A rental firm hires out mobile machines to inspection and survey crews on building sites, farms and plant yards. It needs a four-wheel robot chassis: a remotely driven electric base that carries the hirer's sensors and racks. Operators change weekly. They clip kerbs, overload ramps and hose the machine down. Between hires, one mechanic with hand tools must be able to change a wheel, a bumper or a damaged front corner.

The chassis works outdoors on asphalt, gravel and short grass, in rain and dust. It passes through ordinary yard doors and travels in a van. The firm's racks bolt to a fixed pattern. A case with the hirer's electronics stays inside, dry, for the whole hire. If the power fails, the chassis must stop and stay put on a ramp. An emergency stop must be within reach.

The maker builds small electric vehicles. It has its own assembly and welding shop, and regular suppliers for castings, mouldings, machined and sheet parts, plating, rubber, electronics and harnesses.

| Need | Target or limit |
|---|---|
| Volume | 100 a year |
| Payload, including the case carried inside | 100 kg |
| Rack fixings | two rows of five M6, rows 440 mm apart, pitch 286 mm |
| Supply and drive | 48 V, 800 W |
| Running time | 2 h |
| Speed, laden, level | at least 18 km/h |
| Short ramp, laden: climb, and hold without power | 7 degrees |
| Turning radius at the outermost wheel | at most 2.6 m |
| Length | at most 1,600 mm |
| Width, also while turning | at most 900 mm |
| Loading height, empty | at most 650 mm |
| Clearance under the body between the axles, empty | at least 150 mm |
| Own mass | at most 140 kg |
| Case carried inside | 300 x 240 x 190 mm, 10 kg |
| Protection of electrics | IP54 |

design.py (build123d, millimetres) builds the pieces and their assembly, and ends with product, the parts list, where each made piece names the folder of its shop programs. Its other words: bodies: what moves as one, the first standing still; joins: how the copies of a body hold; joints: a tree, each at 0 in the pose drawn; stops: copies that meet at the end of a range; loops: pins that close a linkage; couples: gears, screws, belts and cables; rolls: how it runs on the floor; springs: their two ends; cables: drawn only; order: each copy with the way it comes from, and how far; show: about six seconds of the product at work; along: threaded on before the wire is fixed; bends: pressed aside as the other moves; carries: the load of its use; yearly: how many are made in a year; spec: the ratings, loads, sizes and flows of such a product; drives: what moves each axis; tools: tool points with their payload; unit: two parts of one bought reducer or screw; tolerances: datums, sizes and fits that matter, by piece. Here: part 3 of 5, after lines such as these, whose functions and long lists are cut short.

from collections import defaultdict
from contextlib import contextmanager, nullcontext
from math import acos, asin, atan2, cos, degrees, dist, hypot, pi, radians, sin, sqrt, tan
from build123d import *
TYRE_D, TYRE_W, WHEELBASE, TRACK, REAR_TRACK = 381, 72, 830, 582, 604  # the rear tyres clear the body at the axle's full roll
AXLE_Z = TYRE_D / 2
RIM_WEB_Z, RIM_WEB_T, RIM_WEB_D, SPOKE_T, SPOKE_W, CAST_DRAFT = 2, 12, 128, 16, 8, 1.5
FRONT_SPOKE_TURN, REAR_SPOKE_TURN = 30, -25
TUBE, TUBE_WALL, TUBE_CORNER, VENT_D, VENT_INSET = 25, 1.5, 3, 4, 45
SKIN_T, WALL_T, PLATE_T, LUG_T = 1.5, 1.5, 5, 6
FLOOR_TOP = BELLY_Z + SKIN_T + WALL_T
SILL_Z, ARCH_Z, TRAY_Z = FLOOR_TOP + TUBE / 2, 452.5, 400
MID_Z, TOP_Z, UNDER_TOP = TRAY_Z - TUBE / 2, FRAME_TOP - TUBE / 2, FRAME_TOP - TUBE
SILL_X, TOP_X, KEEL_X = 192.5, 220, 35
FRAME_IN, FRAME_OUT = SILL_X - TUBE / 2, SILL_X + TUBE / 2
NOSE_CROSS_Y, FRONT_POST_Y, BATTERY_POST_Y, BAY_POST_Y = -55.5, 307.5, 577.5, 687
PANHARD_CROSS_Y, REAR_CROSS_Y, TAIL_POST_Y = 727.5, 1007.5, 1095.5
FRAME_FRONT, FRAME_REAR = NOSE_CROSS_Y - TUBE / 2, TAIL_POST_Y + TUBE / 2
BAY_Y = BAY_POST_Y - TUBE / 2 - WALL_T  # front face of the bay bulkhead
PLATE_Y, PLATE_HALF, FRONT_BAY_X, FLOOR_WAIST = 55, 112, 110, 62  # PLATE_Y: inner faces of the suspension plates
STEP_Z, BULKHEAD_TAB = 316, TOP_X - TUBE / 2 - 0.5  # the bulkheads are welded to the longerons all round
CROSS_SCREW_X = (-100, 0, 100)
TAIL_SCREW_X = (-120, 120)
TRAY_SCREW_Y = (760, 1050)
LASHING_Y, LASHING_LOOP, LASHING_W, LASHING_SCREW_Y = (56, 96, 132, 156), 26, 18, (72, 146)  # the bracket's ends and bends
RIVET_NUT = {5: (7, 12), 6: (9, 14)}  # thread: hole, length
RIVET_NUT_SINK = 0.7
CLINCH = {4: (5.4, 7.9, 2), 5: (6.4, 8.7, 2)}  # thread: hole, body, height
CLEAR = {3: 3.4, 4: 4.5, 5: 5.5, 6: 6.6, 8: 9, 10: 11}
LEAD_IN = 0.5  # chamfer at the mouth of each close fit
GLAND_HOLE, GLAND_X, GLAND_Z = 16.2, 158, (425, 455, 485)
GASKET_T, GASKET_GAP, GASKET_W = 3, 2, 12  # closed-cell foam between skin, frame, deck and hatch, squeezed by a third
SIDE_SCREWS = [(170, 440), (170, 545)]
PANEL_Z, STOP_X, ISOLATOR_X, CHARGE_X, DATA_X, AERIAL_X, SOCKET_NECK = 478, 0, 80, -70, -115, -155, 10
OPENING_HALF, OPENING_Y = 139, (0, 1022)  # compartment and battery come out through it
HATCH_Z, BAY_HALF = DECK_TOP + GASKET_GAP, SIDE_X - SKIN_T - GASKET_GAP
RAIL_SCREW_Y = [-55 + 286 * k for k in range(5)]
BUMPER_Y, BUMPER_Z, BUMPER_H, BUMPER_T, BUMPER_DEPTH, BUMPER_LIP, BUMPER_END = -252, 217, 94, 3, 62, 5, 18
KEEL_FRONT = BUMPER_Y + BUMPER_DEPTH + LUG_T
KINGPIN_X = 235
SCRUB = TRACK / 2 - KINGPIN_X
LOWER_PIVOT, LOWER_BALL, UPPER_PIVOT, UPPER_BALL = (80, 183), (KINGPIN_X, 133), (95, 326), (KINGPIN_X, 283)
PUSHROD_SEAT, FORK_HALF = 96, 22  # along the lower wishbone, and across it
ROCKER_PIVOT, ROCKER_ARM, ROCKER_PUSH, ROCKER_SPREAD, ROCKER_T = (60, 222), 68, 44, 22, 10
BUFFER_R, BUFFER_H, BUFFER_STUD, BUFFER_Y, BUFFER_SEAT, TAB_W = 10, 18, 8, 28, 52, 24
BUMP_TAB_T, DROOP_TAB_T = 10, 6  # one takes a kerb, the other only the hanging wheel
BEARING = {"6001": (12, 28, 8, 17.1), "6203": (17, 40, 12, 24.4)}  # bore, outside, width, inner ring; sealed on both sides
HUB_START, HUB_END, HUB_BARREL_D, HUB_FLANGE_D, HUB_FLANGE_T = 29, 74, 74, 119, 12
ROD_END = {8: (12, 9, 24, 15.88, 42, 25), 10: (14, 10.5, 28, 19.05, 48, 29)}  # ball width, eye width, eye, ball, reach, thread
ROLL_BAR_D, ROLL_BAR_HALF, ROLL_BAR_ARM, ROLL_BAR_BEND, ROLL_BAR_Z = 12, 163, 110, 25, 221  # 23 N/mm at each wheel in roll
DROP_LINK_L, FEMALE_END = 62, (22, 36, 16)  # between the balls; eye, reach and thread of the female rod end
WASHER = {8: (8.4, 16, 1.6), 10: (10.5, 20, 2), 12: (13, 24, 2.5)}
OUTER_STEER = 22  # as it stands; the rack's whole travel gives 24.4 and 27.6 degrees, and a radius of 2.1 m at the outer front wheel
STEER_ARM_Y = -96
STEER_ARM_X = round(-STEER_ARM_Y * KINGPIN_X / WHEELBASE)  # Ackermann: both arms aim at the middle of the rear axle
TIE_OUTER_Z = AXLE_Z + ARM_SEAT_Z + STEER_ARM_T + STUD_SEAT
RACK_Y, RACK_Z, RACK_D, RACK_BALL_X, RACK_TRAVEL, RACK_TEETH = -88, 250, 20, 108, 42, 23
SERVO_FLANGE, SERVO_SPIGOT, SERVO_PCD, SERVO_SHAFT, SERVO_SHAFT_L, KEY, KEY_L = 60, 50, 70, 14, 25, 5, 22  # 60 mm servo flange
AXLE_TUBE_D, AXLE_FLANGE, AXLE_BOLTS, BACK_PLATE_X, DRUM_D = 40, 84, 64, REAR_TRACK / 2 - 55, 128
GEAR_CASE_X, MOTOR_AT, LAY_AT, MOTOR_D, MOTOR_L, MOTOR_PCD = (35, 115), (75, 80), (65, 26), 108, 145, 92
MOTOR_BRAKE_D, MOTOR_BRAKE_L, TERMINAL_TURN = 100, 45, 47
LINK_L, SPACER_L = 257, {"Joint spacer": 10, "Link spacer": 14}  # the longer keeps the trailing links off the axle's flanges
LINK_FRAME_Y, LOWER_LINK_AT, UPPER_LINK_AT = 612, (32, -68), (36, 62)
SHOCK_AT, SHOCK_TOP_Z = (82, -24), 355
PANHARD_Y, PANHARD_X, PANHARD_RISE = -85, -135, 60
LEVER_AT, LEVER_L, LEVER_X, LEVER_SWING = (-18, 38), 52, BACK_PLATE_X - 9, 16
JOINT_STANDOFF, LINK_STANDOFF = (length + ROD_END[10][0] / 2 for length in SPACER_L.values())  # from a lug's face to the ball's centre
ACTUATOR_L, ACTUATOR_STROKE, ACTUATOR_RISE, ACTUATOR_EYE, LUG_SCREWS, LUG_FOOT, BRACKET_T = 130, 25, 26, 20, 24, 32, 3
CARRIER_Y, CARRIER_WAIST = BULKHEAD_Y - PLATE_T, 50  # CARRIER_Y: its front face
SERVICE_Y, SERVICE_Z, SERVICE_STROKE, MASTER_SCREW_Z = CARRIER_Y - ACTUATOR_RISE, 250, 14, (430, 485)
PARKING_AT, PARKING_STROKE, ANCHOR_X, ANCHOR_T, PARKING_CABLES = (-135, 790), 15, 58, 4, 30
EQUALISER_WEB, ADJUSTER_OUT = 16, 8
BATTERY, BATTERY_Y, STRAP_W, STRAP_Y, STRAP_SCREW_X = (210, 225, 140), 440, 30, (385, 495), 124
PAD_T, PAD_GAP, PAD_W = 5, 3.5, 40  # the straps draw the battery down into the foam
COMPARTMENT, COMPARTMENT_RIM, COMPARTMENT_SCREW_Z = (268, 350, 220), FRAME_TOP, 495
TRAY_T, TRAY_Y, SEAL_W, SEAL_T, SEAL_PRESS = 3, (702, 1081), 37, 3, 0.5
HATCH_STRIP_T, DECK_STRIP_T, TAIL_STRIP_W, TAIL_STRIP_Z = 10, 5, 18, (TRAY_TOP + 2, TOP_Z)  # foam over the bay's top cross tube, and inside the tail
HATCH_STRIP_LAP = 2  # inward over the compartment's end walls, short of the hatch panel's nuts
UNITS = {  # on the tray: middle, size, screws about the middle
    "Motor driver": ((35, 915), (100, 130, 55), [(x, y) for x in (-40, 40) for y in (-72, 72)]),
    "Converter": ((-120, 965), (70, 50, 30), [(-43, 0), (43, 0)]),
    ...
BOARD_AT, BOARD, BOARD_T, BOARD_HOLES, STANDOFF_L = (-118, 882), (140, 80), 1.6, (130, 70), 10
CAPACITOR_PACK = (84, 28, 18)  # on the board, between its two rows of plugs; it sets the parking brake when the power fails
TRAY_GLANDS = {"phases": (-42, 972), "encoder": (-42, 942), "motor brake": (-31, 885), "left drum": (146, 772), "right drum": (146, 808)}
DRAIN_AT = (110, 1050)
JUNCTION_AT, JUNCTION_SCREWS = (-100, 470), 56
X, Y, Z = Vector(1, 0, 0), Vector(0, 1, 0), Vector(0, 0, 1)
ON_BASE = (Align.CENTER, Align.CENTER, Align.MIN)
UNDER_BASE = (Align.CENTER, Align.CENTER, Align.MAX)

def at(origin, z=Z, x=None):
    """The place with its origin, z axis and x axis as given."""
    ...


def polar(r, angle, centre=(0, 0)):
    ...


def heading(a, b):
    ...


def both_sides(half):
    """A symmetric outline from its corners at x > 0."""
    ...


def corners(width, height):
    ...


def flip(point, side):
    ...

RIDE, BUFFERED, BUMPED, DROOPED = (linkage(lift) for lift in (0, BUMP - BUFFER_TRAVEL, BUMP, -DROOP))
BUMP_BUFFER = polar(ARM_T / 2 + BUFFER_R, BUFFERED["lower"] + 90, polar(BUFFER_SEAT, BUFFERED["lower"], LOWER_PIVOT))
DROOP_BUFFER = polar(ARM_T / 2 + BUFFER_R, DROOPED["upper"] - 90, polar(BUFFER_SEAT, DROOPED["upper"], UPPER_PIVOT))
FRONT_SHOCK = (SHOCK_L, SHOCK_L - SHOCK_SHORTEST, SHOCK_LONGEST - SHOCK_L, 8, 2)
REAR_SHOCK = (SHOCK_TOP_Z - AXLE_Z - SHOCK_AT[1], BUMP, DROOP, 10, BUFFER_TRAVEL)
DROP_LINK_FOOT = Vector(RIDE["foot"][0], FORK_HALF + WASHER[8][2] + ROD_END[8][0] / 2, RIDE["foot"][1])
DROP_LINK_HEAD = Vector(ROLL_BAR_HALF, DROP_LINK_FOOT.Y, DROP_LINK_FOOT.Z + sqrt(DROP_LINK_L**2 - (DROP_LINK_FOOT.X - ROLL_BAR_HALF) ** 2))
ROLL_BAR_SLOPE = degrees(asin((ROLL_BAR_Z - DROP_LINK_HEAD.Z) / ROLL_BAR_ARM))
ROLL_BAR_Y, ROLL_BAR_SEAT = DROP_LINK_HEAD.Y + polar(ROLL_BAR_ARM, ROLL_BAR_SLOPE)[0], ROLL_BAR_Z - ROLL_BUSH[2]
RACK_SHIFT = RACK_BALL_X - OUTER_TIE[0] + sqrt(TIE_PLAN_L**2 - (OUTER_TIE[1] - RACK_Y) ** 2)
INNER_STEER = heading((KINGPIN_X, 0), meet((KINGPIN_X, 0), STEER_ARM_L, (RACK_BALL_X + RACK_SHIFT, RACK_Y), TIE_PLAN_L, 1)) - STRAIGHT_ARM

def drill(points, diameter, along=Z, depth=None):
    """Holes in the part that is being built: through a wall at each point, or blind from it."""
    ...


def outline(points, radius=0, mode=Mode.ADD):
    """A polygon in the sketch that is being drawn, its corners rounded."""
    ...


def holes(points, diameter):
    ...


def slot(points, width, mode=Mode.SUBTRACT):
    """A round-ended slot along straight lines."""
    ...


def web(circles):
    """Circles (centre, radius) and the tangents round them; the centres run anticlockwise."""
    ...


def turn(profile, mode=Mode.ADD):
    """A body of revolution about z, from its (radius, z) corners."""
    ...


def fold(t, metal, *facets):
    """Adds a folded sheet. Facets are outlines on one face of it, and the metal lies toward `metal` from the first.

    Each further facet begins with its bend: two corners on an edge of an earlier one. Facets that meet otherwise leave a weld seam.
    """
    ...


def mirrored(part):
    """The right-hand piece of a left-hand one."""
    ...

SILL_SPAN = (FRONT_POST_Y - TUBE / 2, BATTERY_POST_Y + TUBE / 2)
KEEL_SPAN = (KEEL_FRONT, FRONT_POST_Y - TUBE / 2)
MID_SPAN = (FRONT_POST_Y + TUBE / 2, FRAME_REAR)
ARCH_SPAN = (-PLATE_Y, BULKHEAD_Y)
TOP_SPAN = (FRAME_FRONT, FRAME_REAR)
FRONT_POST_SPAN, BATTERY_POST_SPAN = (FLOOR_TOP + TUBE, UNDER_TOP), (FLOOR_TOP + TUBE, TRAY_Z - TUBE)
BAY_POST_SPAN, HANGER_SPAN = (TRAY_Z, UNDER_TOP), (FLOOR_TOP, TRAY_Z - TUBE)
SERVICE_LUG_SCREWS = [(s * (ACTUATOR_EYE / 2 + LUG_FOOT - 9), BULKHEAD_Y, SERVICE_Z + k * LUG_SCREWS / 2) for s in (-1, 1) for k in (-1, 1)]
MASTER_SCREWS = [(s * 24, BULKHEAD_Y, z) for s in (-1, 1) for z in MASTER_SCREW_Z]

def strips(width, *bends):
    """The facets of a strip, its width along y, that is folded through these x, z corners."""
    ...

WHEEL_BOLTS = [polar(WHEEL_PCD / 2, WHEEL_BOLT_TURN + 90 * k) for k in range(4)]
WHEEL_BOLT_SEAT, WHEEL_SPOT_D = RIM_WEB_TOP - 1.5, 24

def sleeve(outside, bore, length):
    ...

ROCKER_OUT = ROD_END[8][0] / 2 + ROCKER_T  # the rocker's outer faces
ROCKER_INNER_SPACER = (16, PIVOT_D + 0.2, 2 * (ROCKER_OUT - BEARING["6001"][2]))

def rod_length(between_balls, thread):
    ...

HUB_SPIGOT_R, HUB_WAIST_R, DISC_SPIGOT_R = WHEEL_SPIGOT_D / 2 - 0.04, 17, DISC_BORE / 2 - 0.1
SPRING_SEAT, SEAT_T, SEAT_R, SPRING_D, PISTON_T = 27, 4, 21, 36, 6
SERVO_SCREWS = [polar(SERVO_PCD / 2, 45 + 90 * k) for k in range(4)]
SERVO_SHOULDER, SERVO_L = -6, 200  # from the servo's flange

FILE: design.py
def make_steering_servo():
    with BuildPart() as servo:
        with BuildSketch():
            RectangleRounded(SERVO_FLANGE, SERVO_FLANGE, 3)
            holes(SERVO_SCREWS, CLEAR[5])
        extrude(amount=8)
        turn([(0, 0), (SERVO_SPIGOT / 2 - 0.02, 0), (SERVO_SPIGOT / 2 - 0.02, LEAD_IN - 3), (SERVO_SPIGOT / 2 - LEAD_IN, -3), (0, -3)])
        Cylinder(SERVO_FLANGE / 2 - 1, 72, align=ON_BASE)  # planetary reducer
        with BuildSketch(Plane.XY.offset(72)) as motor:
            Rectangle(SERVO_FLANGE, SERVO_FLANGE)
            chamfer(motor.vertices(), 18.5)
        extrude(amount=SERVO_L - 72)
        with Locations(*[at((s * SERVO_FLANGE / 2, 0, SERVO_L - 26), X * s) for s in (-1, 1)]):
            Cylinder(8, 14, align=ON_BASE)  # keyed plugs for power and CAN
        drill([(0, 0, -3)], 17.1, Z, 33)
    return servo.part


def make_servo_shaft():
    end = SERVO_SHOULDER - SERVO_SHAFT_L
    with BuildPart() as shaft:
        turn([(0, 29.9), (8.5, 29.9), (8.5, SERVO_SHOULDER), (SERVO_SHAFT / 2 - 0.01, SERVO_SHOULDER), (SERVO_SHAFT / 2 - 0.01, end + 0.5), (SERVO_SHAFT / 2 - 0.5, end), (0, end)])
        with BuildSketch(Plane.YZ.offset(SERVO_SHAFT / 2 - 3)):
            with Locations((0, SERVO_SHOULDER - SERVO_SHAFT_L / 2)):
                SlotOverall(KEY_L, KEY, rotation=90)
        extrude(amount=4, mode=Mode.SUBTRACT)
        drill([(0, 0, end)], 5, Z, 13)
    return shaft.part


def make_key():
    with BuildPart() as key:
        with BuildSketch():
            SlotOverall(KEY_L, KEY)
        extrude(amount=KEY)
    return key.part


# ================================================================ rear axle: about its centre, axes as the vehicle's
def along_x(y, z, x, length, diameter, mode=Mode.ADD):
    with Locations(at((x, y, z), X if length > 0 else -X)):
        Cylinder(diameter / 2, abs(length), align=ON_BASE, mode=mode)


MOTOR_SCREWS = [polar(MOTOR_PCD / 2, 90 * k + 2, MOTOR_AT) for k in range(4)]
CROWN_R, LAY_SMALL_R, LAY_LARGE_R, INPUT_R = 53.5, 16, 41, 13.4  # pitch circles of the two helical stages
DRUM_X, SPIGOT_END = (BACK_PLATE_X + 4, REAR_TRACK / 2 + RIM_WEB_Z), REAR_TRACK / 2 - SCRUB + HUB_END


def make_axle_case():
    right, left = GEAR_CASE_X
    with BuildPart() as case:
        with BuildSketch(Plane.YZ.offset(right)):
            web([((0, 0), 62), (LAY_AT, 50), (MOTOR_AT, 56)])
        extrude(amount=left - right)
        along_x(0, 0, -BACK_PLATE_X, 2 * BACK_PLATE_X, AXLE_TUBE_D)
        with BuildSketch(*[Plane.YZ.offset(x) for x in (-FRAME_IN, FRAME_IN - 8)]):
            RectangleRounded(AXLE_FLANGE, AXLE_FLANGE, 10)
            holes(corners(AXLE_BOLTS, AXLE_BOLTS), 8)
        extrude(amount=8)
        with BuildSketch(Plane.YZ.offset(right + 14)):
            web([((0, 0), 57), (LAY_AT, 45), (MOTOR_AT, 30)])
        extrude(amount=left - right - 20, mode=Mode.SUBTRACT)
        along_x(0, 0, -BACK_PLATE_X, 2 * BACK_PLATE_X, 20.1, Mode.SUBTRACT)
        along_x(*LAY_AT, right + 6, left - right - 8, 12.1, Mode.SUBTRACT)
        along_x(*MOTOR_AT, right, left - right - 2, 16.1, Mode.SUBTRACT)
        along_x(*MOTOR_AT, right, 4, 60, Mode.SUBTRACT)
        drill([(right, *p) for p in MOTOR_SCREWS], 6, X, 13)
        with Locations((left - 20, MOTOR_AT[0], MOTOR_AT[1] + 54)):
            Cylinder(5, 12, align=ON_BASE)  # breather
    return case.part


def make_axle_input_pinion():  # teeth left off
    right, left = GEAR_CASE_X
    with BuildPart() as pinion:
        along_x(0, 0, right + 3.1, left - right - 5.2, 16)
        along_x(0, 0, left - 22, 14, 2 * INPUT_R)
        along_x(0, 0, right + 3.1, 24, 12, Mode.SUBTRACT)  # splined socket for the motor's shaft
    return pinion.part


def make_axle_lay_shaft():  # teeth left off
    right, left = GEAR_CASE_X
    with BuildPart() as shaft:
        along_x(0, 0, right + 6.1, left - right - 8.2, 12)
        along_x(0, 0, right + 16, 18, 2 * LAY_SMALL_R)
        along_x(0, 0, left - 22, 14, 2 * LAY_LARGE_R)
    return shaft.part


def make_axle_differential():  # crown wheel and cage, teeth and bevel gears left off
    right, left = GEAR_CASE_X
    with BuildPart() as cage:
        along_x(0, 0, right + 14.1, left - right - 20.2, 54)
        along_x(0, 0, right + 16, 18, 2 * CROWN_R)
        along_x(0, 0, right, left - right, 20, Mode.SUBTRACT)
    return cage.part


def half_shaft(inner):
    """z outward from the axle's centre."""
    end = SPIGOT_END
    with BuildPart() as shaft:
        turn([(0, inner), (10, inner), (10, end), (12, end), (12, end + 2.5), (6, end + 2.5), (6, end + 18), (0, end + 18)])
        with BuildSketch(Plane.XY.offset(end + 2.5)):
            RegularPolygon(9.5, 6, major_radius=False)
        extrude(amount=12)
    return shaft.part


def make_left_half_shaft():
    return half_shaft(sum(GEAR_CASE_X) / 2 + 5)


def make_right_half_shaft():
    return half_shaft(-sum(GEAR_CASE_X) / 2 + 5)


def make_brake_drum():
    (start, face), end = DRUM_X, SPIGOT_END
    with BuildPart() as drum:
        turn([(DRUM_D / 2 - 5, start), (DRUM_D / 2, start), (DRUM_D / 2, face - 4), (DRUM_D / 2 - 4, face), (HUB_SPIGOT_R, face), (HUB_SPIGOT_R, end - 1), (HUB_SPIGOT_R - 1, end), (10, end),
              (10, start + 22), (17, start + 22), (17, face - HUB_FLANGE_T), (DRUM_D / 2 - 5, face - HUB_FLANGE_T)])
        drill([(*p, face) for p in WHEEL_BOLTS], 10, -Z, HUB_FLANGE_T)
    return drum.part


CABLE_STOP = (LEVER_AT[0] - LEVER_L, LEVER_AT[1] + 52)


def make_left_back_plate():
    """With its two shoes and the stop for the cable's sheath."""
    with BuildPart() as plate:
        with BuildSketch(Plane.YZ.offset(BACK_PLATE_X)):
            Circle(DRUM_D / 2 + 2)
            slot([(-40, 45), CABLE_STOP], 18, Mode.ADD)
            holes([(0, 0)], 22)
        extrude(amount=3)
        with BuildSketch(Plane.YZ.offset(BACK_PLATE_X + 3)):
            Circle(DRUM_D / 2 - 5.4)
            Circle(DRUM_D / 2 - 13, mode=Mode.SUBTRACT)
            Rectangle(2 * DRUM_D, 16, rotation=heading((0, 0), LEVER_AT), mode=Mode.SUBTRACT)
        extrude(amount=28)
        with Locations((LEVER_X - 5, *CABLE_STOP)):
            Box(BACK_PLATE_X - LEVER_X + 5, 14, 5, align=(Align.MIN, Align.CENTER, Align.CENTER))
        drill([(LEVER_X + 2, *CABLE_STOP)], 6)
        along_x(*LEVER_AT, BACK_PLATE_X, 3, 10.1, Mode.SUBTRACT)
    return plate.part


def make_right_back_plate():
    return mirrored(make_left_back_plate())


def make_brake_lever():
    """z outward along its cam, the arm along x."""
    with BuildPart() as lever:
        with BuildSketch():
            web([((0, 0), 9), ((LEVER_L, 0), 6)])
            holes([(LEVER_L, 0)], 5)
        extrude(amount=4)
        inside = BACK_PLATE_X - LEVER_X
        turn([(0, 4), (7, 4), (7, inside - 0.1), (5, inside - 0.1), (5, inside + 3.1), (6.5, inside + 3.1), (6.5, inside + 28), (0, inside + 28)])
    return lever.part


def make_drive_motor():
    """z toward the gear case, from the face of its flange."""
    r = MOTOR_D / 2
    with BuildPart() as motor:
        turn([(6.05, 3), (29.98, 3), (29.98, 0), (r, 0), (r, -9), (39, -9), (39, -28), (r - 4, -30), (r - 4, 22 - MOTOR_L), (30, 20 - MOTOR_L), (30, -MOTOR_L), (0, -MOTOR_L),
              (0, 10 - MOTOR_L), (6.05, 10 - MOTOR_L), (6.05, 30 - MOTOR_L), (29, 30 - MOTOR_L), (29, -34), (6.05, -34)])
        with BuildSketch(Plane.XY.offset(-30)):  # fins, with lanes for the key
            with PolarLocations(r - 3, 24, 7.5):
                Rectangle(6, 3)
            with PolarLocations(r, 4, 2):
                Circle(13, mode=Mode.SUBTRACT)
        extrude(amount=52 - MOTOR_L)
        with Locations(*[Pos(*polar(MOTOR_PCD / 2, 90 * k + 2), -9) for k in range(4)]):
            Cylinder(6.5, MOTOR_L, align=UNDER_BASE, mode=Mode.SUBTRACT)
            Cylinder(CLEAR[6] / 2, 9, align=ON_BASE, mode=Mode.SUBTRACT)
        with Locations(Rot(0, 0, TERMINAL_TURN) * Pos(r, 0, 45 - MOTOR_L)):
            Box(20, 30, 44)  # terminal box
    return motor.part


def make_motor_brake():
    """On the motor's tail: springs close it, and its coil or its lever opens it."""
    r, end = MOTOR_BRAKE_D / 2, -MOTOR_L - MOTOR_BRAKE_L
    with BuildPart() as brake:
        turn([(0, -MOTOR_L), (30, -MOTOR_L), (30, 20 - MOTOR_L), (r, 20 - MOTOR_L), (r, end + 3), (r - 3, end), (0, end)])
        with PolarLocations(MOTOR_PCD / 2, 4, 2):
            Cylinder(6.5, -end, align=UNDER_BASE, mode=Mode.SUBTRACT)  # lanes for the key
        with Locations(Rot(0, 0, TERMINAL_TURN) * at((r, 0, end + 25), X)):
            Cylinder(7, 20)  # gland
        with Locations(Rot(0, 0, TERMINAL_TURN - 90) * at((r - 2, 0, end + 15), X)):
            Cylinder(4, 50, align=ON_BASE)  # release lever, for pushing the vehicle
            with Locations((0, 0, 45)):
                Cylinder(8, 28, align=ON_BASE)
    return brake.part


def make_drive_rotor():
    with BuildPart() as rotor:
        turn([(0, 26), (6, 26), (6, -34.1), (28.5, -34.1), (28.5, 30.1 - MOTOR_L), (6, 30.1 - MOTOR_L), (6, 10.1 - MOTOR_L), (0, 10.1 - MOTOR_L)])
    return rotor.part


def bracket_outline(rear, front):
    """y, z of the plate that is bolted to an axle flange; it goes on over the tube by its slot, which opens upward."""
    half, gap, low, shock = AXLE_FLANGE / 2 + 2, AXLE_TUBE_D / 2 + 1, LOWER_LINK_AT, SHOCK_AT
    return [(-half, -half), (low[0] - 14, low[1] - 16), (low[0] + 14, low[1] - 16), (shock[0] + 16, shock[1] - 12), (shock[0] + 16, shock[1] + 14), (half + 6, shock[1] + 14),
            rear, (gap, rear[1]), (gap, -gap), (-gap, -gap), (-gap, front[0][1]), *front]


def make_left_axle_bracket():
    half, eye = AXLE_FLANGE / 2 + 2, UPPER_LINK_AT
    with BuildPart() as bracket:
        with BuildSketch():
            outline(bracket_outline((eye[0] + 16, eye[1] + 16), [(-half, half)]), 4)
            holes([LOWER_LINK_AT, SHOCK_AT, UPPER_LINK_AT], 10.2)
            holes(corners(AXLE_BOLTS, AXLE_BOLTS), 8.5)
        extrude(amount=LUG_T)
    return bracket.part


def make_right_axle_bracket():
    """Its forward arm is bent in to carry the Panhard rod."""
    half, x, y = AXLE_FLANGE / 2 + 2, -FRAME_IN - LUG_T, PANHARD_Y + JOINT_STANDOFF
    low, high = PANHARD_RISE - 18, PANHARD_RISE + 18
    plate = bracket_outline((half, half), [(y, high), (y, low), (y + 18, low)])
    with BuildPart() as bracket:
        fold(LUG_T, X, [(x, *p) for p in plate], [(x, y, high), (x, y, low), (PANHARD_X + 17, y, low), (PANHARD_X + 17, y, high)])
        drill([(x, *LOWER_LINK_AT), (x, *SHOCK_AT)], 10.2, X)
        drill([(x, *p) for p in corners(AXLE_BOLTS, AXLE_BOLTS)], 8.5, X, LUG_T)
        drill([(PANHARD_X, y, PANHARD_RISE)], 10.2, Y)
    return bracket.part


# ================================================================ brake actuators: z along the rod, the motor at -x
def make_actuator_housing():
    with BuildPart() as housing:
        with BuildSketch(Plane.XY.offset(22)):
            with Locations((-19, 0)):
                SlotCenterToCenter(38, 44)
        extrude(amount=22)
        Box(ACTUATOR_EYE, ACTUATOR_EYE, 22, align=ON_BASE)
        Cylinder(ACTUATOR_EYE / 2, ACTUATOR_EYE, rotation=(90, 0, 0))
        turn([(0, 44), (16.5, 44), (16.5, ACTUATOR_L - 31), (18, ACTUATOR_L - 31), (18, ACTUATOR_L - 17), (0, ACTUATOR_L - 17)])
        with Locations((-38, 0, 44)):
            Cylinder(17, 54, align=ON_BASE)
        with Locations((-38, 0, 22)):
            Cylinder(5, 11, align=UNDER_BASE)  # cable gland
        drill([(0, 0, 0)], 6.4, Y)
        drill([(0, 0, 43.9)], ACTUATOR_EYE + 0.3, Z, ACTUATOR_L)
    return housing.part


def make_actuator_rod():
    with BuildPart() as rod:
        turn([(0, 44), (10, 44), (10, ACTUATOR_L + 8), (8, ACTUATOR_L + 10), (0, ACTUATOR_L + 10)])
        drill([(0, 0, ACTUATOR_L)], 6.4, Y)
    return rod.part


def angle_bracket(t, width, height, eyes, eye_d):
    """The upright stands on x = 0, the foot runs toward +x."""
    w = width / 2
    with BuildPart() as bracket:
        fold(t, Z, [(0, -w, 0), (LUG_FOOT, -w, 0), (LUG_FOOT, w, 0), (0, w, 0)], [(0, -w, 0), (0, w, 0), (0, w, height), (0, -w, height)])
        drill([(0, y, ACTUATOR_RISE) for y in eyes], eye_d, X)
        drill([(LUG_FOOT - 9, s * LUG_SCREWS / 2, 0) for s in (-1, 1)], CLEAR[5])
    return bracket.part


def make_actuator_lug():
    return angle_bracket(BRACKET_T, LUG_SCREWS + 16, ACTUATOR_RISE + 10, [0], 6.4)


def make_cable_anchor():
    return angle_bracket(ANCHOR_T, PARKING_CABLES + 20, ACTUATOR_RISE + 10, [-PARKING_CABLES / 2, PARKING_CABLES / 2], 8)


EQUALISER_HALF = ACTUATOR_EYE / 2 + 0.2 + BRACKET_T


def make_equaliser():
    """It swings on the rod's pin, along z, so that both drums get the same pull; the wires leave toward +x."""
    x, h, w = EQUALISER_WEB, EQUALISER_HALF, PARKING_CABLES / 2 + 7
    with BuildPart() as equaliser:
        fold(BRACKET_T, -X, [(x, -w, -h), (x, w, -h), (x, w, h), (x, -w, h)], *[[(x, -w, z), (x, w, z), (x - 8, w, z), (-10, 8, z), (-10, -8, z), (x - 8, -w, z)] for z in (-h, h)])
        drill([(0, 0, -h)], 6.2, Z, 2 * h)
        drill([(x, s * PARKING_CABLES / 2, 0) for s in (-1, 1)], 3.2, X)
    return equaliser.part


def make_cable_adjuster():
    with BuildPart() as adjuster:
        with BuildSketch():
            RegularPolygon(5, 6, major_radius=False)
        extrude(amount=12)
        Cylinder(4, 20, align=UNDER_BASE)
        Hole(2.6)
    return adjuster.part


def make_brake_carrier():
    """Takes the thrust between actuator and master cylinder off the thin bulkhead."""
    foot, head = ACTUATOR_EYE / 2 + LUG_FOOT, 33
    low, high = (SERVICE_Z - LUG_SCREWS / 2 - 9, SERVICE_Z + LUG_SCREWS / 2 + 9), (MASTER_SCREW_Z[0] - 9, MASTER_SCREW_Z[1] + 9)
    with BuildPart() as carrier:
        with BuildSketch():
            outline(both_sides([*((foot, z) for z in low), (CARRIER_WAIST / 2, low[1] + 30), (CARRIER_WAIST / 2, high[0] - 20), *((head, z) for z in high)]), 4)
            holes([(x, z) for x, _, z in SERVICE_LUG_SCREWS + MASTER_SCREWS], 6)
        extrude(amount=PLATE_T)
    return carrier.part


MASTER_SPAN = (MASTER_SCREW_Z[0] - 8 - SERVICE_Z, MASTER_SCREW_Z[1] + 8 - SERVICE_Z)  # along the actuator, from its rear pin


def make_master_cylinder():
    start, end = MASTER_SPAN
    with BuildPart() as cylinder:
        with Locations((ACTUATOR_RISE - 2.5, 0, (start + end) / 2)):
            Box(5, 62, end - start)
        with Locations((ACTUATOR_RISE / 2, 0, (start + end) / 2)):
            Box(ACTUATOR_RISE, 20, end - start - 10)
        turn([(0, start), (14, start), (14, end), (0, end)])
        with Locations((-32, 0, start + 20)):
            Cylinder(15, 46, align=ON_BASE)  # reservoir
        with Locations((-15, 0, start + 30)):
            Box(12, 10, 10)
        with Locations(*[at((0, s * 12, end - 28), Y * s) for s in (-1, 1)]):
            Cylinder(6, 8, align=ON_BASE)  # banjos
        with Locations((0, 0, end)):
            Cylinder(8, 26, align=ON_BASE)  # pressure sensor
        turn([(0, start + 14 + SERVICE_STROKE), (6.4, start + 14 + SERVICE_STROKE), (6.4, start + 4), (4.05, start + 4), (4.05, start), (0, start)], Mode.SUBTRACT)
        drill([(ACTUATOR_RISE, x, z - SERVICE_Z) for x, _, z in MASTER_SCREWS], CLEAR[5], -X, 5)
    return cylinder.part


def make_master_piston():
    start = MASTER_SPAN[0]
    with BuildPart() as piston:
        with Locations((0, 0, ACTUATOR_L + 4)):
            Box(16, ACTUATOR_EYE + 6, 24)
        with Locations((0, 0, ACTUATOR_L)):
            Box(16, ACTUATOR_EYE, 22, mode=Mode.SUBTRACT)
        turn([(0, ACTUATOR_L + 16), (4, ACTUATOR_L + 16), (4, start + 4), (6.35, start + 4), (6.35, start + 14), (0, start + 14)])
        drill([(0, -ACTUATOR_EYE, ACTUATOR_L)], 6.2, Y, 2 * ACTUATOR_EYE)
    return piston.part


# ================================================================ battery, compartment and electrics
def make_battery():
    with BuildPart() as battery:
        Box(*BATTERY, align=ON_BASE)
        fillet(battery.edges().filter_by(Axis.Z), 6)
        chamfer(battery.edges().group_by(Axis.Z)[-1], 1.5)
        with Locations((BATTERY[0] / 2 + 6, 0, BATTERY[2] - 30)):
            Box(12, 36, 30)  # keyed power plug
        with BuildSketch(Plane.XY.offset(BATTERY[2])):  # a handle, sunk in its lid
            RectangleRounded(120, 74, 10)
        extrude(amount=-32, mode=Mode.SUBTRACT)
        with Locations((0, 0, BATTERY[2] - 1)):
            Box(120, 18, 9, align=UNDER_BASE)
    return battery.part


def foam_strip(length, width, thickness):
    with BuildPart() as strip:
        with BuildSketch():
            Rectangle(length, width)
        extrude(amount=thickness)
    return strip.part


def make_battery_pad():
    return foam_strip(BATTERY[0] - 10, PAD_W, PAD_T)


def make_hatch_strip():
    """Stuck under the hatch panel; it lies on the compartment's rim, all round, and on the bay's top cross tube."""
    front, rear = (MID_SPAN[0] + SKIN_T + y for y in (HATCH_STRIP_LAP, COMPARTMENT[1] - HATCH_STRIP_LAP))
    with BuildPart() as strip:
        with BuildSketch():
            outline(both_sides([(OPENING_HALF, y) for y in (front - GASKET_W, BAY_POST_Y + TUBE / 2)]))
            outline(both_sides([(OPENING_HALF - GASKET_W, y) for y in (front, rear)]), 4, Mode.SUBTRACT)
        extrude(amount=HATCH_STRIP_T)
    return strip.part


def make_deck_strip():
    return foam_strip(TOP_X - TUBE / 2 - OPENING_HALF, TUBE, DECK_STRIP_T)


def make_tail_strip():
    return foam_strip(2 * BAY_HALF, TAIL_STRIP_W, GASKET_T)


def make_battery_strap():
    t, toe = BRACKET_T, STRAP_SCREW_X + 10
    x, top = BATTERY[0] / 2 + t + 1, BATTERY[2] + PAD_GAP + t
    with BuildPart() as strap:
        fold(t, -Z, *strips(STRAP_W, ((-x, top), (x, top)), *[((s * x, top), (s * x, t)) for s in (-1, 1)], *[((s * x, t), (s * toe, t)) for s in (-1, 1)]))
        drill(both_sides([(STRAP_SCREW_X, 0)]), 6)
    return strap.part


def make_compartment():
    x, front, rear = COMPARTMENT[0] / 2 + SKIN_T, MID_SPAN[0], MID_SPAN[0] + COMPARTMENT[1] + 2 * SKIN_T
    low, high = [[(-x, front, z), (x, front, z), (x, rear, z), (-x, rear, z)] for z in (STEP_Z, COMPARTMENT_RIM)]
    with BuildPart() as box:
        fold(SKIN_T, Z, low, [low[0], low[1], high[1], high[0]], [low[2], low[3], high[3], high[2]])
        drill([(u, front, TOP_Z) for u in CROSS_SCREW_X] + [(u, rear, COMPARTMENT_SCREW_Z) for u in CROSS_SCREW_X], 6, Y)
    return box.part


def make_compartment_side():
    length, height = COMPARTMENT[1] + 2 * SKIN_T, COMPARTMENT_RIM - STEP_Z
    with BuildPart() as side:
        with BuildSketch():
            RectangleRounded(length, height, 2 * SKIN_T, align=(Align.CENTER, Align.MIN))
        extrude(amount=SKIN_T)
    return side.part


def unit_screws(name):
    (x, y), _, screws = UNITS[name]
    return [(x + u, y + v) for u, v in screws]


PARKING_LUG_SCREWS = [(PARKING_AT[0] + k * LUG_SCREWS / 2, PARKING_AT[1] + s * (ACTUATOR_EYE / 2 + LUG_FOOT - 9)) for s in (-1, 1) for k in (-1, 1)]
ANCHOR_SCREWS = [(ANCHOR_X + LUG_FOOT - 9, PARKING_AT[1] + s * LUG_SCREWS / 2) for s in (-1, 1)]
PARKING_SCREWS = PARKING_LUG_SCREWS + ANCHOR_SCREWS
BOARD_SCREWS = [(BOARD_AT[0] + x, BOARD_AT[1] + y) for x, y in corners(*BOARD_HOLES)]


def make_tray():
    with BuildPart() as tray:
        with BuildSketch():
            outline(both_sides([(BAY_HALF, y) for y in TRAY_Y]), 4)
            holes(both_sides([(SILL_X, y) for y in TRAY_SCREW_Y]), 6)
            holes([p for name in UNITS for p in unit_screws(name)], CLINCH[4][0])
            holes(PARKING_SCREWS, CLINCH[5][0])
            holes(BOARD_SCREWS, 4.2)
            holes([*TRAY_GLANDS.values(), DRAIN_AT], GLAND_HOLE)
        extrude(amount=TRAY_T)
    return tray.part


def make_bay_seal():
    """Closes the gap between an end of the tray and the wall there; it is cut oversize, and presses on the wall and round both posts."""
    with BuildPart() as seal:
        with BuildSketch():
            outline(both_sides([(BAY_HALF - SEAL_PRESS, -SEAL_PRESS), (BAY_HALF - SEAL_PRESS, SEAL_W)]))
            with Locations(*both_sides([(SILL_X, 0)])):
                Rectangle(TUBE - 2 * SEAL_PRESS, 2 * (TUBE - SEAL_PRESS), mode=Mode.SUBTRACT)
        extrude(amount=SEAL_T)
    return seal.part


def footed_box(size, screws):
    """Adds the case of an electrical unit, on a foot with screw holes."""
    reach = [max(size[k], *(2 * abs(p[k]) + 12 for p in screws)) for k in (0, 1)]
    with BuildSketch(mode=Mode.PRIVATE) as foot:
        RectangleRounded(*reach, 3)
        holes(screws, CLEAR[4])
    extrude(foot.sketch, amount=3)
    Box(*size, align=ON_BASE)


def make_motor_driver():
    _, size, screws = UNITS["Motor driver"]
    with BuildPart() as driver:
        footed_box(size, screws)
        with Locations((0, 0, size[2])):
            with GridLocations(9, 0, 10, 1):
                Box(5.5, size[1], 14, align=UNDER_BASE, mode=Mode.SUBTRACT)  # fins
    return driver.part


def make_converter():
    _, size, screws = UNITS["Converter"]
    with BuildPart() as converter:
        footed_box(size, screws)
        with Locations((0, 0, size[2])):
            with GridLocations(0, 8, 1, 5):
                Box(size[0], 4, 6, align=UNDER_BASE, mode=Mode.SUBTRACT)
    return converter.part

def studded_unit(name):
    _, size, screws = UNITS[name]
    with BuildPart() as unit:
        footed_box(size, screws)
        with Locations(*[(0, s * size[1] / 3, size[2]) for s in (-1, 1)]):
            Cylinder(6, 10, align=ON_BASE)  # M6 studs under insulating caps
    return unit.part


def make_contactor():
    return studded_unit("Contactor")


def make_fuse_holder():
    return studded_unit("Fuse holder")


def make_fuse_block():
    with BuildPart() as block:
        footed_box(*UNITS["Fuse block"][1:])
    return block.part


def make_receiver():
    with BuildPart() as receiver:
        footed_box(*UNITS["Receiver"][1:])
    return receiver.part


def make_charge_diode():
    with BuildPart() as diode:
        footed_box(*UNITS["Charge diode"][1:])
    return diode.part


def make_junction_box():
    with BuildPart() as box:
        footed_box((44, 42, 20), [(0, s * JUNCTION_SCREWS / 2) for s in (-1, 1)])
    return box.part


def make_control_board():
    with BuildPart() as board:
        with BuildSketch():
            Rectangle(*BOARD)
            holes(corners(*BOARD_HOLES), 3.2)
        extrude(amount=BOARD_T)
    return board.part


def make_capacitor_pack():
    """Five cells side by side in one sleeve."""
    with BuildPart() as pack:
        Box(*CAPACITOR_PACK, align=ON_BASE)
    return pack.part


# panel parts: z out of the panel's face
def make_stop_body():
    with BuildPart() as body:
        turn([(0, -13), (11, -13), (11, 0), (14.75, 0), (14.75, 10), (13.75, 11), (9.15, 11), (9.15, 5.2), (0, 5.2)])
    return body.part


def make_stop_head():
    with BuildPart() as head:
        with Locations((0, 0, 20)):
            Cylinder(20, 19, align=ON_BASE)
        fillet(head.edges().group_by(Axis.Z)[-1], 9.5)
        with Locations((0, 0, 10.2)):
            Cylinder(9, 10, align=ON_BASE)
    return head.part


def make_stop_contacts():
    with BuildPart() as contacts:
        with Locations((0, 0, -SKIN_T)):
            Box(29.5, 29.5, 17, align=UNDER_BASE)  # the collar that clamps the panel
            Cylinder(11, 14, align=UNDER_BASE, mode=Mode.SUBTRACT)
            with Locations((0, 0, -17)):
                Box(19.7, 38, 28, align=UNDER_BASE)
    return contacts.part


def make_isolator():
    """It goes through the panel from behind."""
    with BuildPart() as switch:
        turn([(0, -SKIN_T - 32), (21, -SKIN_T - 32), (21, -SKIN_T), (11, -SKIN_T), (11, 12), (0, 12)])
        Box(6, 19, 30, align=ON_BASE)  # key
        with Locations(*[(s * 12, 0, -SKIN_T - 32) for s in (-1, 1)]):
            Cylinder(6, 12, align=UNDER_BASE)
    return switch.part


def socket_shell(floor):
    """It goes through the panel from behind."""
    turn([(0, -SKIN_T - 7.5), (8, -SKIN_T - 7.5), (8, -SKIN_T - 2.5), (9.5, -SKIN_T - 2.5), (9.5, -SKIN_T), (8, -SKIN_T), (8, SOCKET_NECK), (6.6, SOCKET_NECK), (6.6, floor), (0, floor)])


def make_charge_socket():
    """Its contacts lie deep in their insulator."""
    with BuildPart() as socket:
        socket_shell(8)
        drill(both_sides([(2.8, 0)]), 2.2, Z, 8)
    return socket.part


def make_data_socket():
    with BuildPart() as socket:
        socket_shell(0)
        with PolarLocations(3.8, 4):
            Cylinder(0.75, 7, align=ON_BASE)
    return socket.part


def make_socket_cap():
    with BuildPart() as cap:
        turn([(0, 0), (8, 0), (8, -5.5), (9.5, -5.5), (9.5, 2), (8.5, 3), (0, 3)])
    return cap.part


def make_drain_plug():
    with BuildPart() as plug:
        with BuildSketch():
            RegularPolygon(9.5, 6, major_radius=False)
        extrude(amount=9)
        turn([(4, 0), (8, 0), (8, -9), (4, -9)])
    return plug.part


def make_aerial():
    with BuildPart() as aerial:
        turn([(0, -10), (3.175, -10), (3.175, 0), (5, 0), (5, 12), (4, 38), (2.5, 40), (0, 40)])
    return aerial.part


def make_gland():
    with BuildPart() as gland:
        turn([(5.2, -9), (8, -9), (8, 0), (8, 8), (10, 8), (10, 18), (7, 23), (5.2, 23)])
        with BuildSketch():
            RegularPolygon(9.5, 6, major_radius=False)
            Circle(5.2, mode=Mode.SUBTRACT)
        extrude(amount=5.5)
    return gland.part


def make_grommet(hole, bore, panel):
    r, lip = hole / 2, min(2, hole / 6)
    with BuildPart() as grommet:
        turn([(bore / 2, lip), (r + 1.3 * lip, lip), (r + 1.3 * lip, 0), (r, 0), (r, -panel), (r + 0.75 * lip, -panel), (r, -panel - lip), (bore / 2, -panel - lip)])
    return grommet.part


# ================================================================ standard fasteners
HEX_AF = {3: 5.5, 4: 7, 5: 8, 6: 10, 8: 13, 10: 16, 12: 18, 14: 21}
LOCK_NUT = {5: (4.7, 6.2), 6: (5.2, 7), 8: (6.8, 9.2), 10: (8.4, 11.4), 12: (10.8, 14.4)}


def hex_socket(across, top, depth):
    with BuildSketch(Plane.XY.offset(top), mode=Mode.PRIVATE) as socket:
        RegularPolygon(across / 2, 6, major_radius=False)
    extrude(Pos(0, 0, top) * socket.sketch_local, amount=-depth, mode=Mode.SUBTRACT)


def shank(d, length):
    return [(d / 2, 0), (d / 2, 0.6 - length), (d / 2 - 0.6, -length), (0, -length)]


def make_button_screw(d, length):
    with BuildPart() as screw:
        r, h = {4: 3.8, 5: 4.75, 6: 5.25}[d], 0.55 * d
        turn([(0, h), (0.42 * r, h), (0.75 * r, 0.7 * h), (r, 0.2 * h), (r, 0), *shank(d, length)])
        hex_socket({4: 2.5, 5: 3, 6: 4}[d], h, 0.6 * h)
    return screw.part


def make_cap_screw(d, length):
    with BuildPart() as screw:
        r = {3: 2.75, 5: 4.25, 6: 5, 8: 6.5}[d]
        turn([(0, d), (0.9 * r, d), (r, 0.9 * d), (r, 0), *shank(d, length)])
        hex_socket({3: 2.5, 5: 4, 6: 5, 8: 6}[d], d, 0.55 * d)
    return screw.part


def make_hex_bolt(d, length):
    with BuildPart() as bolt:
        with BuildSketch():
            RegularPolygon(HEX_AF[d] / 2, 6, major_radius=False)
        extrude(amount={6: 4, 8: 5.3, 10: 6.4}[d])
        turn([(0, 0), *shank(d, length)])
    return bolt.part


def make_tapping_screw():
    with BuildPart() as screw:
        turn([(0, 3.5), (2.6, 3.5), (4, 2), (4, 0), (2.1, 0), (2.1, -9.6), (0.4, -13), (0, -13)])
    return screw.part


def make_plain_nut(d, across, height):
    with BuildPart() as nut:
        with BuildSketch():
            RegularPolygon(across / 2, 6, major_radius=False)
            Circle(d / 2, mode=Mode.SUBTRACT)
        extrude(amount=height)
    return nut.part


def make_lock_nut(d):
    height, whole = LOCK_NUT[d]
    with BuildPart() as nut:
        add(make_plain_nut(d, HEX_AF[d], height))
        turn([(d / 2, height), (0.47 * HEX_AF[d], height), (0.4 * HEX_AF[d], whole), (d / 2, whole)])
    return nut.part


def make_washer(bore, outside, thickness):
    return sleeve(outside, bore, thickness)


def make_rivet_nut(d):
    """Its countersunk head lies flush at z = 0."""
    hole, length = RIVET_NUT[d]
    with BuildPart() as nut:
        turn([(d / 2, 0), (hole / 2 + RIVET_NUT_SINK, 0), (hole / 2, -RIVET_NUT_SINK), (hole / 2, -length), (d / 2, -length)])
    return nut.part


def make_clinch_nut(d):
    hole, body, height = CLINCH[d]
    with BuildPart() as nut:
        turn([(d / 2, -0.9), (hole / 2, -0.9), (hole / 2, 0), (body / 2, 0), (body / 2, height), (d / 2, height)])
    return nut.part


def make_weld_stud():
    with BuildPart() as stud:
        turn([(0, 0), (3.25, 0), (3.25, 1), (2.5, 1), (2.5, 12), (0, 12)])
    return stud.part


# ================================================================ where each copy sits, what it moves with, and when it goes in
PLACES, BODIES, JOINS, STEPS, JOINTS, LOOPS, STOPS, SPRINGS, BENDS = defaultdict(list), defaultdict(list, frame=[]), [], [[]], [], [], [], [], []
SIDES = {"left": 1, "right": -1}
OUTSIDE = 700  # a way in that begins clear of the vehicle


def xyz(point):
    return [round(c, 4) for c in Vector(point)]


def z_of(place):
    return Plane(place).z_dir


def copy(piece, place=Location(), body="frame", **joins):
    """Notes a copy of a piece and its joins (weld=[copies], press=[...]), and gives its name."""
    PLACES[piece].append(place)
    name = f"{piece}-{len(PLACES[piece])}"
    BODIES[body].append(name)
    JOINS.extend([name, other, how] for how, others in joins.items() for other in others)
    return name


def copies(piece, shape):
    return [place * shape for place in PLACES[piece]]


def put(names, *path):
    """A step of the assembly: the copies come in along the path, which is given from their place outward."""
    step = {"put": [names] if isinstance(names, str) else names}
    way = {"path": [xyz(move) for move in path]} if len(path) > 1 else {"from": xyz(path[0].normalized()), "travel": round(path[0].length)} if path else {}
    STEPS[-1].append(step | way)
    return names


@contextmanager
def group(name, *path):
    """What is built on the bench, and goes in as one."""
    STEPS.append([])
    yield
    steps = STEPS.pop()
    STEPS[-1].append({"group": name, "steps": steps})
    put(f"@{name}", *path)


def fit(piece, places, body="frame", travel=40, then=None, **joins):
    """Small parts that go in along their own z axes: a step for each direction."""
    by_way = defaultdict(list)
    for place in places:
        by_way[tuple(xyz(z_of(place)))].append(copy(piece, place, body, **joins))
    for way, names in by_way.items():
        put(names, Vector(way) * travel, *([then] if then else []))
    return [name for names in by_way.values() for name in names]


def facing(points, way):
    return [at(p, way) for p in points]


def behind(place, grip):
    """Where the nut sits on a screw that passes through so much."""
    return place * Pos(0, 0, -grip) * Rot(180, 0, 0)


def bolt(screw, nut, places, grip, body="frame", travel=70, then=None):
    names = fit(screw, places, body, travel, then)
    fit(nut, [behind(place, grip) for place in places], body, 20)
    return names


def across(x=0, y=0, z=0):
    """For a plate that stands across the vehicle, with its rear face at y."""
    return at((x, y, z), -Y, X)


def lengthwise(x=0, y=0, z=0):
    """For a plate that stands along the vehicle, with its right face at x."""
    return at((x, y, z), X, Y)


def sloping(point, angle, side):
    """At x, z in the plane of the front suspension, with its x axis outward at this slope."""
    return at((side * point[0], 0, point[1]), flip((-sin(radians(angle)), 0, cos(radians(angle))), side), flip((cos(radians(angle)), 0, sin(radians(angle))), side))


def joint(name, kind, on, point, axis, span=None, moves=None, **more):
    JOINTS.append({"name": name, "type": kind, "on": on, "moves": moves or name, "at": xyz(point), "axis": xyz(axis), **({"range": span} if span else {}), **more})


def loop(first, second, point, axis=None):
    LOOPS.append({"between": [first, second], "at": xyz(point), **({"axis": xyz(axis)} if axis else {"type": "ball", "axis": [0, 0, 1]})})


def rivet_nuts(tube, place, stations, thread=5):
    fit(f"Rivet nut M{thread}", [place * Pos(s, 0, TUBE / 2) for s in stations], crimp=[tube])


def tube_along(piece, x, span, z, way, weld, up=Z, nuts=(), thread=5):
    place = at((x, sum(span) / 2, z), up, Y)
    with group(f"{piece} {len(PLACES[piece]) + 1}", way) if nuts else nullcontext():
        name = put(copy(piece, place, weld=weld), *([] if nuts else [way]))
        rivet_nuts(name, place, [y - sum(span) / 2 for y in nuts], thread)
    return name


def tube_across(piece, y, z, way, weld, up=Z, nuts=()):
    place = at((0, y, z), up, X)
    with group(f"{piece} {len(PLACES[piece]) + 1}", way) if nuts else nullcontext():
        name = put(copy(piece, place, weld=weld), *([] if nuts else [way]))
        rivet_nuts(name, place, nuts)
    return name


def post(piece, x, y, span, way, weld):
    return put(copy(piece, at((x, y, sum(span) / 2), X, Z), weld=weld), way)


def clinch_nuts(sheet, thread, points, way):
    return fit(f"Clinch nut M{thread}", facing(points, way), travel=15, press=[sheet])


def weld_frame():
    above, below = Z * OUTSIDE, -Z * OUTSIDE
    floor = put(copy("Floor", Pos(0, 0, FLOOR_TOP - WALL_T)))
    clinch_nuts(floor, 5, [(*p, FLOOR_TOP) for p in both_sides(SIDE_SCREWS)], Z)
    clinch_nuts(floor, 5, [(*p, FLOOR_TOP - WALL_T) for p in both_sides([(STRAP_SCREW_X, y) for y in STRAP_Y])], -Z)
    sills = {s: tube_along("Sill", s * SILL_X, SILL_SPAN, SILL_Z, above, [floor]) for s in (1, -1)}
    low_cross = [tube_across("Cross tube", y, SILL_Z, above, [floor, *sills.values()]) for y in (FRONT_POST_Y, BATTERY_POST_Y)]
    keels = [tube_along("Keel", s * KEEL_X, KEEL_SPAN, SILL_Z, above, [floor, low_cross[0]]) for s in (1, -1)]
    front_posts, battery_posts, mids, bay_posts = {}, {}, {}, []
    for s in (1, -1):
        front_posts[s] = post("Front post", s * SILL_X, FRONT_POST_Y, FRONT_POST_SPAN, above, [sills[s]])
        battery_posts[s] = post("Battery post", s * SILL_X, BATTERY_POST_Y, BATTERY_POST_SPAN, above, [sills[s]])
        put(copy("Link plate", lengthwise(s * (FRAME_IN + LUG_T / 2) - LUG_T / 2), weld=[sills[s], battery_posts[s]]), above)
        mids[s] = tube_along("Mid longeron", s * SILL_X, MID_SPAN, MID_Z, above, [front_posts[s], battery_posts[s]], nuts=TRAY_SCREW_Y)
        put(copy("Shock lug", lengthwise(s * (FRAME_IN + LUG_T / 2) - LUG_T / 2, WHEELBASE + SHOCK_AT[0], SHOCK_TOP_Z), weld=[mids[s]]), below)
        bay_posts.append([post("Bay post", s * SILL_X, y, BAY_POST_SPAN, above, [mids[s]]) for y in (BAY_POST_Y, TAIL_POST_Y)])
    step = put(copy("Battery bulkhead", weld=[low_cross[1], *battery_posts.values()]), above)
    panhard_cross, _ = [tube_across("Cross tube", y, MID_Z, above, mids.values()) for y in (PANHARD_CROSS_Y, REAR_CROSS_Y)]
    tail_cross = tube_across("Tail cross tube", TAIL_POST_Y, MID_Z, above, mids.values(), Y, TAIL_SCREW_X)
    put(copy("Panhard plate", across(PANHARD_X + LINK_L, WHEELBASE + PANHARD_Y - JOINT_STANDOFF, AXLE_Z + PANHARD_RISE), weld=[panhard_cross]), below)
    hangers = [post("Bumper hanger", s * KEEL_X, TAIL_POST_Y, HANGER_SPAN, below, [tail_cross]) for s in (1, -1)]
    put(copy("Mount plate", across(0, KEEL_FRONT, BUMPER_Z), weld=keels), -Y * OUTSIDE)
    put(copy("Mount plate", across(0, FRAME_REAR + LUG_T, BUMPER_Z), weld=hangers), Y * OUTSIDE)
    with group("bay bulkhead", above):
        bay = put(copy("Bay bulkhead", across(0, BAY_Y + WALL_T), weld=[step, *(posts[0] for posts in bay_posts)]))
        clinch_nuts(bay, 5, [(x, BAY_Y + WALL_T, COMPARTMENT_SCREW_Z) for x in CROSS_SCREW_X], Y)
    with group("front bulkhead", above):
        bulkhead = put(copy("Front bulkhead", weld=[*front_posts.values(), *keels]))
        clinch_nuts(bulkhead, 5, [Vector(p) + Y * WALL_T for p in SERVICE_LUG_SCREWS + MASTER_SCREWS], Y)
    front_plate = put(copy("Front plate", across(0, -PLATE_Y), weld=[floor, *keels]), above)
    rear_plate = put(copy("Rear plate", across(0, PLATE_Y + PLATE_T), weld=[floor, *keels]), above)
    walls = [put(copy("Wheel wall", lengthwise(s * (FRONT_BAY_X - WALL_T / 2) - WALL_T / 2), weld=[floor, rear_plate, bulkhead]), above) for s in (1, -1)]
    put(copy("Roll bar carrier", Pos(0, ROLL_BAR_Y, ROLL_BAR_SEAT - PLATE_T), weld=walls), X * OUTSIDE)
    for s in (1, -1):
        tube_along("Arch tube", s * SILL_X, ARCH_SPAN, ARCH_Z, above, [front_plate, bulkhead], X * s, LASHING_SCREW_Y, 6)
        for tab, thickness, seat in zip(("Bump tab", "Droop tab"), (BUMP_TAB_T, DROOP_TAB_T), buffer_seats(s)):
            put(copy(tab, seat * Pos(0, 0, -thickness), weld=[rear_plate]), X * s * OUTSIDE)
    tops = [tube_across("Drilled cross tube", NOSE_CROSS_Y, TOP_Z, above, [front_plate], nuts=CROSS_SCREW_X),
            tube_across("Top cross tube", PLATE_Y + PLATE_T / 2, TOP_Z, above, [rear_plate]),
            tube_across("Drilled cross tube", FRONT_POST_Y, TOP_Z, above, [bulkhead, *front_posts.values()], Y, CROSS_SCREW_X),
            tube_across("Top cross tube", BAY_POST_Y, TOP_Z, above, [bay, *(posts[0] for posts in bay_posts)]),
            tube_across("Drilled cross tube", TAIL_POST_Y, TOP_Z, above, [posts[1] for posts in bay_posts], nuts=CROSS_SCREW_X)]
    for s in (1, -1):
        tube_along("Top longeron", s * TOP_X, TOP_SPAN, TOP_Z, above, [*tops, bulkhead, bay], nuts=RAIL_SCREW_Y, thread=6)
    brackets = [at((s * FRAME_OUT, 0, ARCH_Z), X * s, Y) for s in (1, -1)]
    fit("Lashing bracket", brackets)
    fit("Button screw M6x16", [bracket * Pos(y, 0, BRACKET_T) for bracket in brackets for y in LASHING_SCREW_Y])


def buffer_seats(s):
    """Where the bump and the droop buffer stand."""
    ways = [(centre, polar(1, slope)) for centre, slope in ((BUMP_BUFFER, BUFFERED["lower"] - 90), (DROOP_BUFFER, DROOPED["upper"] + 90))]
    ways = [(Vector(s * x, BUFFER_Y, z), Vector(s * u, 0, v)) for (x, z), (u, v) in ways]
    return [at(centre - way * (BUFFER_H - BUFFER_R), way, Y.cross(way)) for centre, way in ways]


def rod(piece, body, thread, ends, bore, bodies):
    """A rod between two points, with a jam nut and a rod end at each; gives the names of the two balls."""
    middle, way, balls = (ends[0] + ends[1]) / 2, (ends[1] - ends[0]).normalized(), []
    half = rod_length((ends[1] - ends[0]).length, thread) / 2
    put(copy(piece, at(middle, way), body))
    for end, out, other in zip(ends, (-way, way), bodies):
        eye = at(end, out, Vector(bore).cross(out))
        with group(f"{body} end {len(balls) + 1}", out * 40):
            balls.append(put([copy(f"Rod end M{thread}", eye, body), copy(f"Rod end ball M{thread}", eye, other)])[1])
            fit(f"Jam nut M{thread}", [at(middle + out * half, out)], body, -30)
    return balls


def shock(name, size, foot, head, bore, bodies):
    """A coil-over as it is sold: cylinder, rod, spring and two balls."""
    length, squeeze, stretch, *_ = size
    kind, way = "Front" if size is FRONT_SHOCK else "Rear", (head - foot).normalized()
    base = at(foot, way, Vector(bore).cross(way))
    top, cylinder, piston = base * Pos(0, 0, length), f"{name} cylinder", f"{name} rod"
    parts = [copy(f"{kind} shock cylinder", base, cylinder), copy(f"{kind} shock rod", top, piston), copy(f"{kind} shock spring", base * Pos(0, 0, SPRING_SEAT + SEAT_T), cylinder)]
    parts += [copy(f"{kind} shock ball", place, body) for place, body in zip((base, top), bodies)]
    if size is REAR_SHOCK:
        parts.append(copy("Rear shock bump rubber", top * Pos(0, 0, -SPRING_SEAT - SEAT_T), piston))
        BENDS.append([parts[-1], parts[0]])
    joint(name, "slide", cylinder, head, way, [-round(squeeze, 2), round(stretch, 2)], piston)
    STOPS.extend({"joint": name, "at": end, "between": parts[1::-1]} for end in JOINTS[-1]["range"])
    SPRINGS.append({"copy": parts[2], "from": [cylinder, xyz(foot + way * (SPRING_SEAT + SEAT_T))], "to": [piston, xyz(head - way * (SPRING_SEAT + SEAT_T))]})
    return parts


def pivot_screws(point, s):
    fit("Cap screw M8x20", [at(in_plane(point, s) + Y * k * (PLATE_Y + PLATE_T), Y * k) for k in (1, -1)])


def ball_joint(housing, stud, bodies, way):
    return put([copy("Wishbone joint housing", housing, bodies[0]), copy("Wishbone joint stud", stud, bodies[1])], way * 40)


def bearing(size, place, fixed, turning, way, seat):
    put([copy(f"Bearing {size} inner ring", place, fixed), copy(f"Bearing {size} outer ring", place, turning, press=[seat])], way * 30)


def wheel(name, place, way):
    put([copy("Rim", place, name), copy("Tyre", place, name)], way * 200)
    fit("Washer M10", [place * Pos(*p, WHEEL_BOLT_SEAT) for p in WHEEL_BOLTS], name, 70)
    fit("Hex bolt M10x25", [place * Pos(*p, WHEEL_BOLT_SEAT + WASHER[10][2]) for p in WHEEL_BOLTS], name, 70)


def steering_frame(s):
    return Pos(s * KINGPIN_X, 0, AXLE_Z) * Rot(0, 0, INNER_STEER if s > 0 else OUTER_STEER)


def hub_frame(s):
    return steering_frame(s) * at((0, 0, 0), X * s, Y) * Rot(0, 0, s * FRONT_SPOKE_TURN)


def tie_balls(s):
    return Vector(s * RACK_BALL_X + RACK_SHIFT, RACK_Y, RACK_Z), (steering_frame(s) * Pos(s * STEER_ARM_X, STEER_ARM_Y, TIE_OUTER_Z - AXLE_Z)).position


def in_plane(point, s):
    return Vector(s * point[0], 0, point[1])


def fit_rockers():
    """Both rockers are built up on their shafts, and go in as one with the crosswise shock."""
    ball, grip = ROD_END[8][0] / 2, 2 * ROCKER_OUT
    with group("rockers", Z * 90, X * OUTSIDE):
        put(shock("front shock", FRONT_SHOCK, in_plane(RIDE["eye"], 1), in_plane(RIDE["eye"], -1), Y, ("left rocker", "right rocker")))
        for side, s in SIDES.items():
            rocker, pivot = f"{side} rocker", in_plane(ROCKER_PIVOT, s)
            along = Plane(sloping(ROCKER_PIVOT, ROCKER_PUSH + ROCKER_SPREAD / 2, s)).x_dir
            for k in (1, -1):
                with group(f"{rocker} plate {k}", Y * k * 80):
                    place = at(pivot + Y * k * ball, Y * k, along)
                    plate = put(copy("Rocker plate", place, rocker))
                    bearing("6001", place * Pos(0, 0, ROCKER_T - BEARING["6001"][2]), "frame", rocker, Y * k, plate)
                if k > 0:
                    fit("Pivot shaft", [at(pivot, Y)], travel=120)
                    fit("Rocker inner spacer", [at(pivot + Y * ROCKER_INNER_SPACER[2] / 2, -Y)], travel=80)
            fit("Rocker outer spacer", [at(pivot + Y * k * ROCKER_OUT, Y * k) for k in (1, -1)], travel=60)
            bolt("Cap screw M8x45", "Lock nut M8", [at(in_plane(RIDE["eye"], s) - Y * ROCKER_OUT, -Y)], grip, rocker)
            joint(rocker, "hinge", "frame", pivot, Y * -s)
    for s in (1, -1):
        pivot_screws(ROCKER_PIVOT, s)
    joint("front shock eye", "hinge", "left rocker", in_plane(RIDE["eye"], 1), Y, moves="front shock cylinder")
    loop("front shock rod", "right rocker", in_plane(RIDE["eye"], -1), Y)


ROLL_BAR_PLACE, ROLL_BAR_ENDS = Pos(0, ROLL_BAR_Y, ROLL_BAR_Z) * Rot(ROLL_BAR_SLOPE, 0, 0), {1: "anti-roll bar", -1: "anti-roll bar's right end"}


def fit_pushrod(side, s):
    """With the anti-roll bar's link, which shares the bolt at its foot."""
    pushrod, link, lower, rocker = (f"{side} {part}" for part in ("pushrod", "drop link", "lower wishbone", "rocker"))
    foot, head, low, high = in_plane(RIDE["foot"], s), in_plane(RIDE["head"], s), flip(DROP_LINK_FOOT, s), flip(DROP_LINK_HEAD, s)
    screw, up = at(foot - Y * FORK_HALF, -Y), (high - low).normalized()
    with group(pushrod, z_of(sloping(LOWER_PIVOT, RIDE["lower"], s)) * 200):
        rod("Pushrod", pushrod, 8, (foot, head), Y, (lower, rocker))
    fit("Cap screw M8x70", [screw], lower, 80)
    fit("Washer M8", [behind(screw, 2 * FORK_HALF)], lower)
    with group(link, Y * 40):
        eye = at(low, -up, up.cross(Y))
        put([copy("Rod end M8", eye, link), copy("Rod end ball M8", eye, lower)])
        fit("Jam nut M8", [at(high - up * FEMALE_END[1], -up)], link, -30)
        put([copy("Female rod end M8", at(high, up, Y.cross(up)), link),
             copy("Female rod end ball M8", ROLL_BAR_PLACE * Pos(s * ROLL_BAR_HALF, -ROLL_BAR_ARM, 0), ROLL_BAR_ENDS[s])], up * 40)
    fit("Lock nut M8", [behind(screw, 2 * FORK_HALF + WASHER[8][2] + ROD_END[8][0])], lower, 20)
    joint(pushrod, "hinge", rocker, head, Y * -s)
    joint(link, "ball", lower, low, up)
    loop(pushrod, lower, foot, Y)
    loop(link, ROLL_BAR_ENDS[s], high)
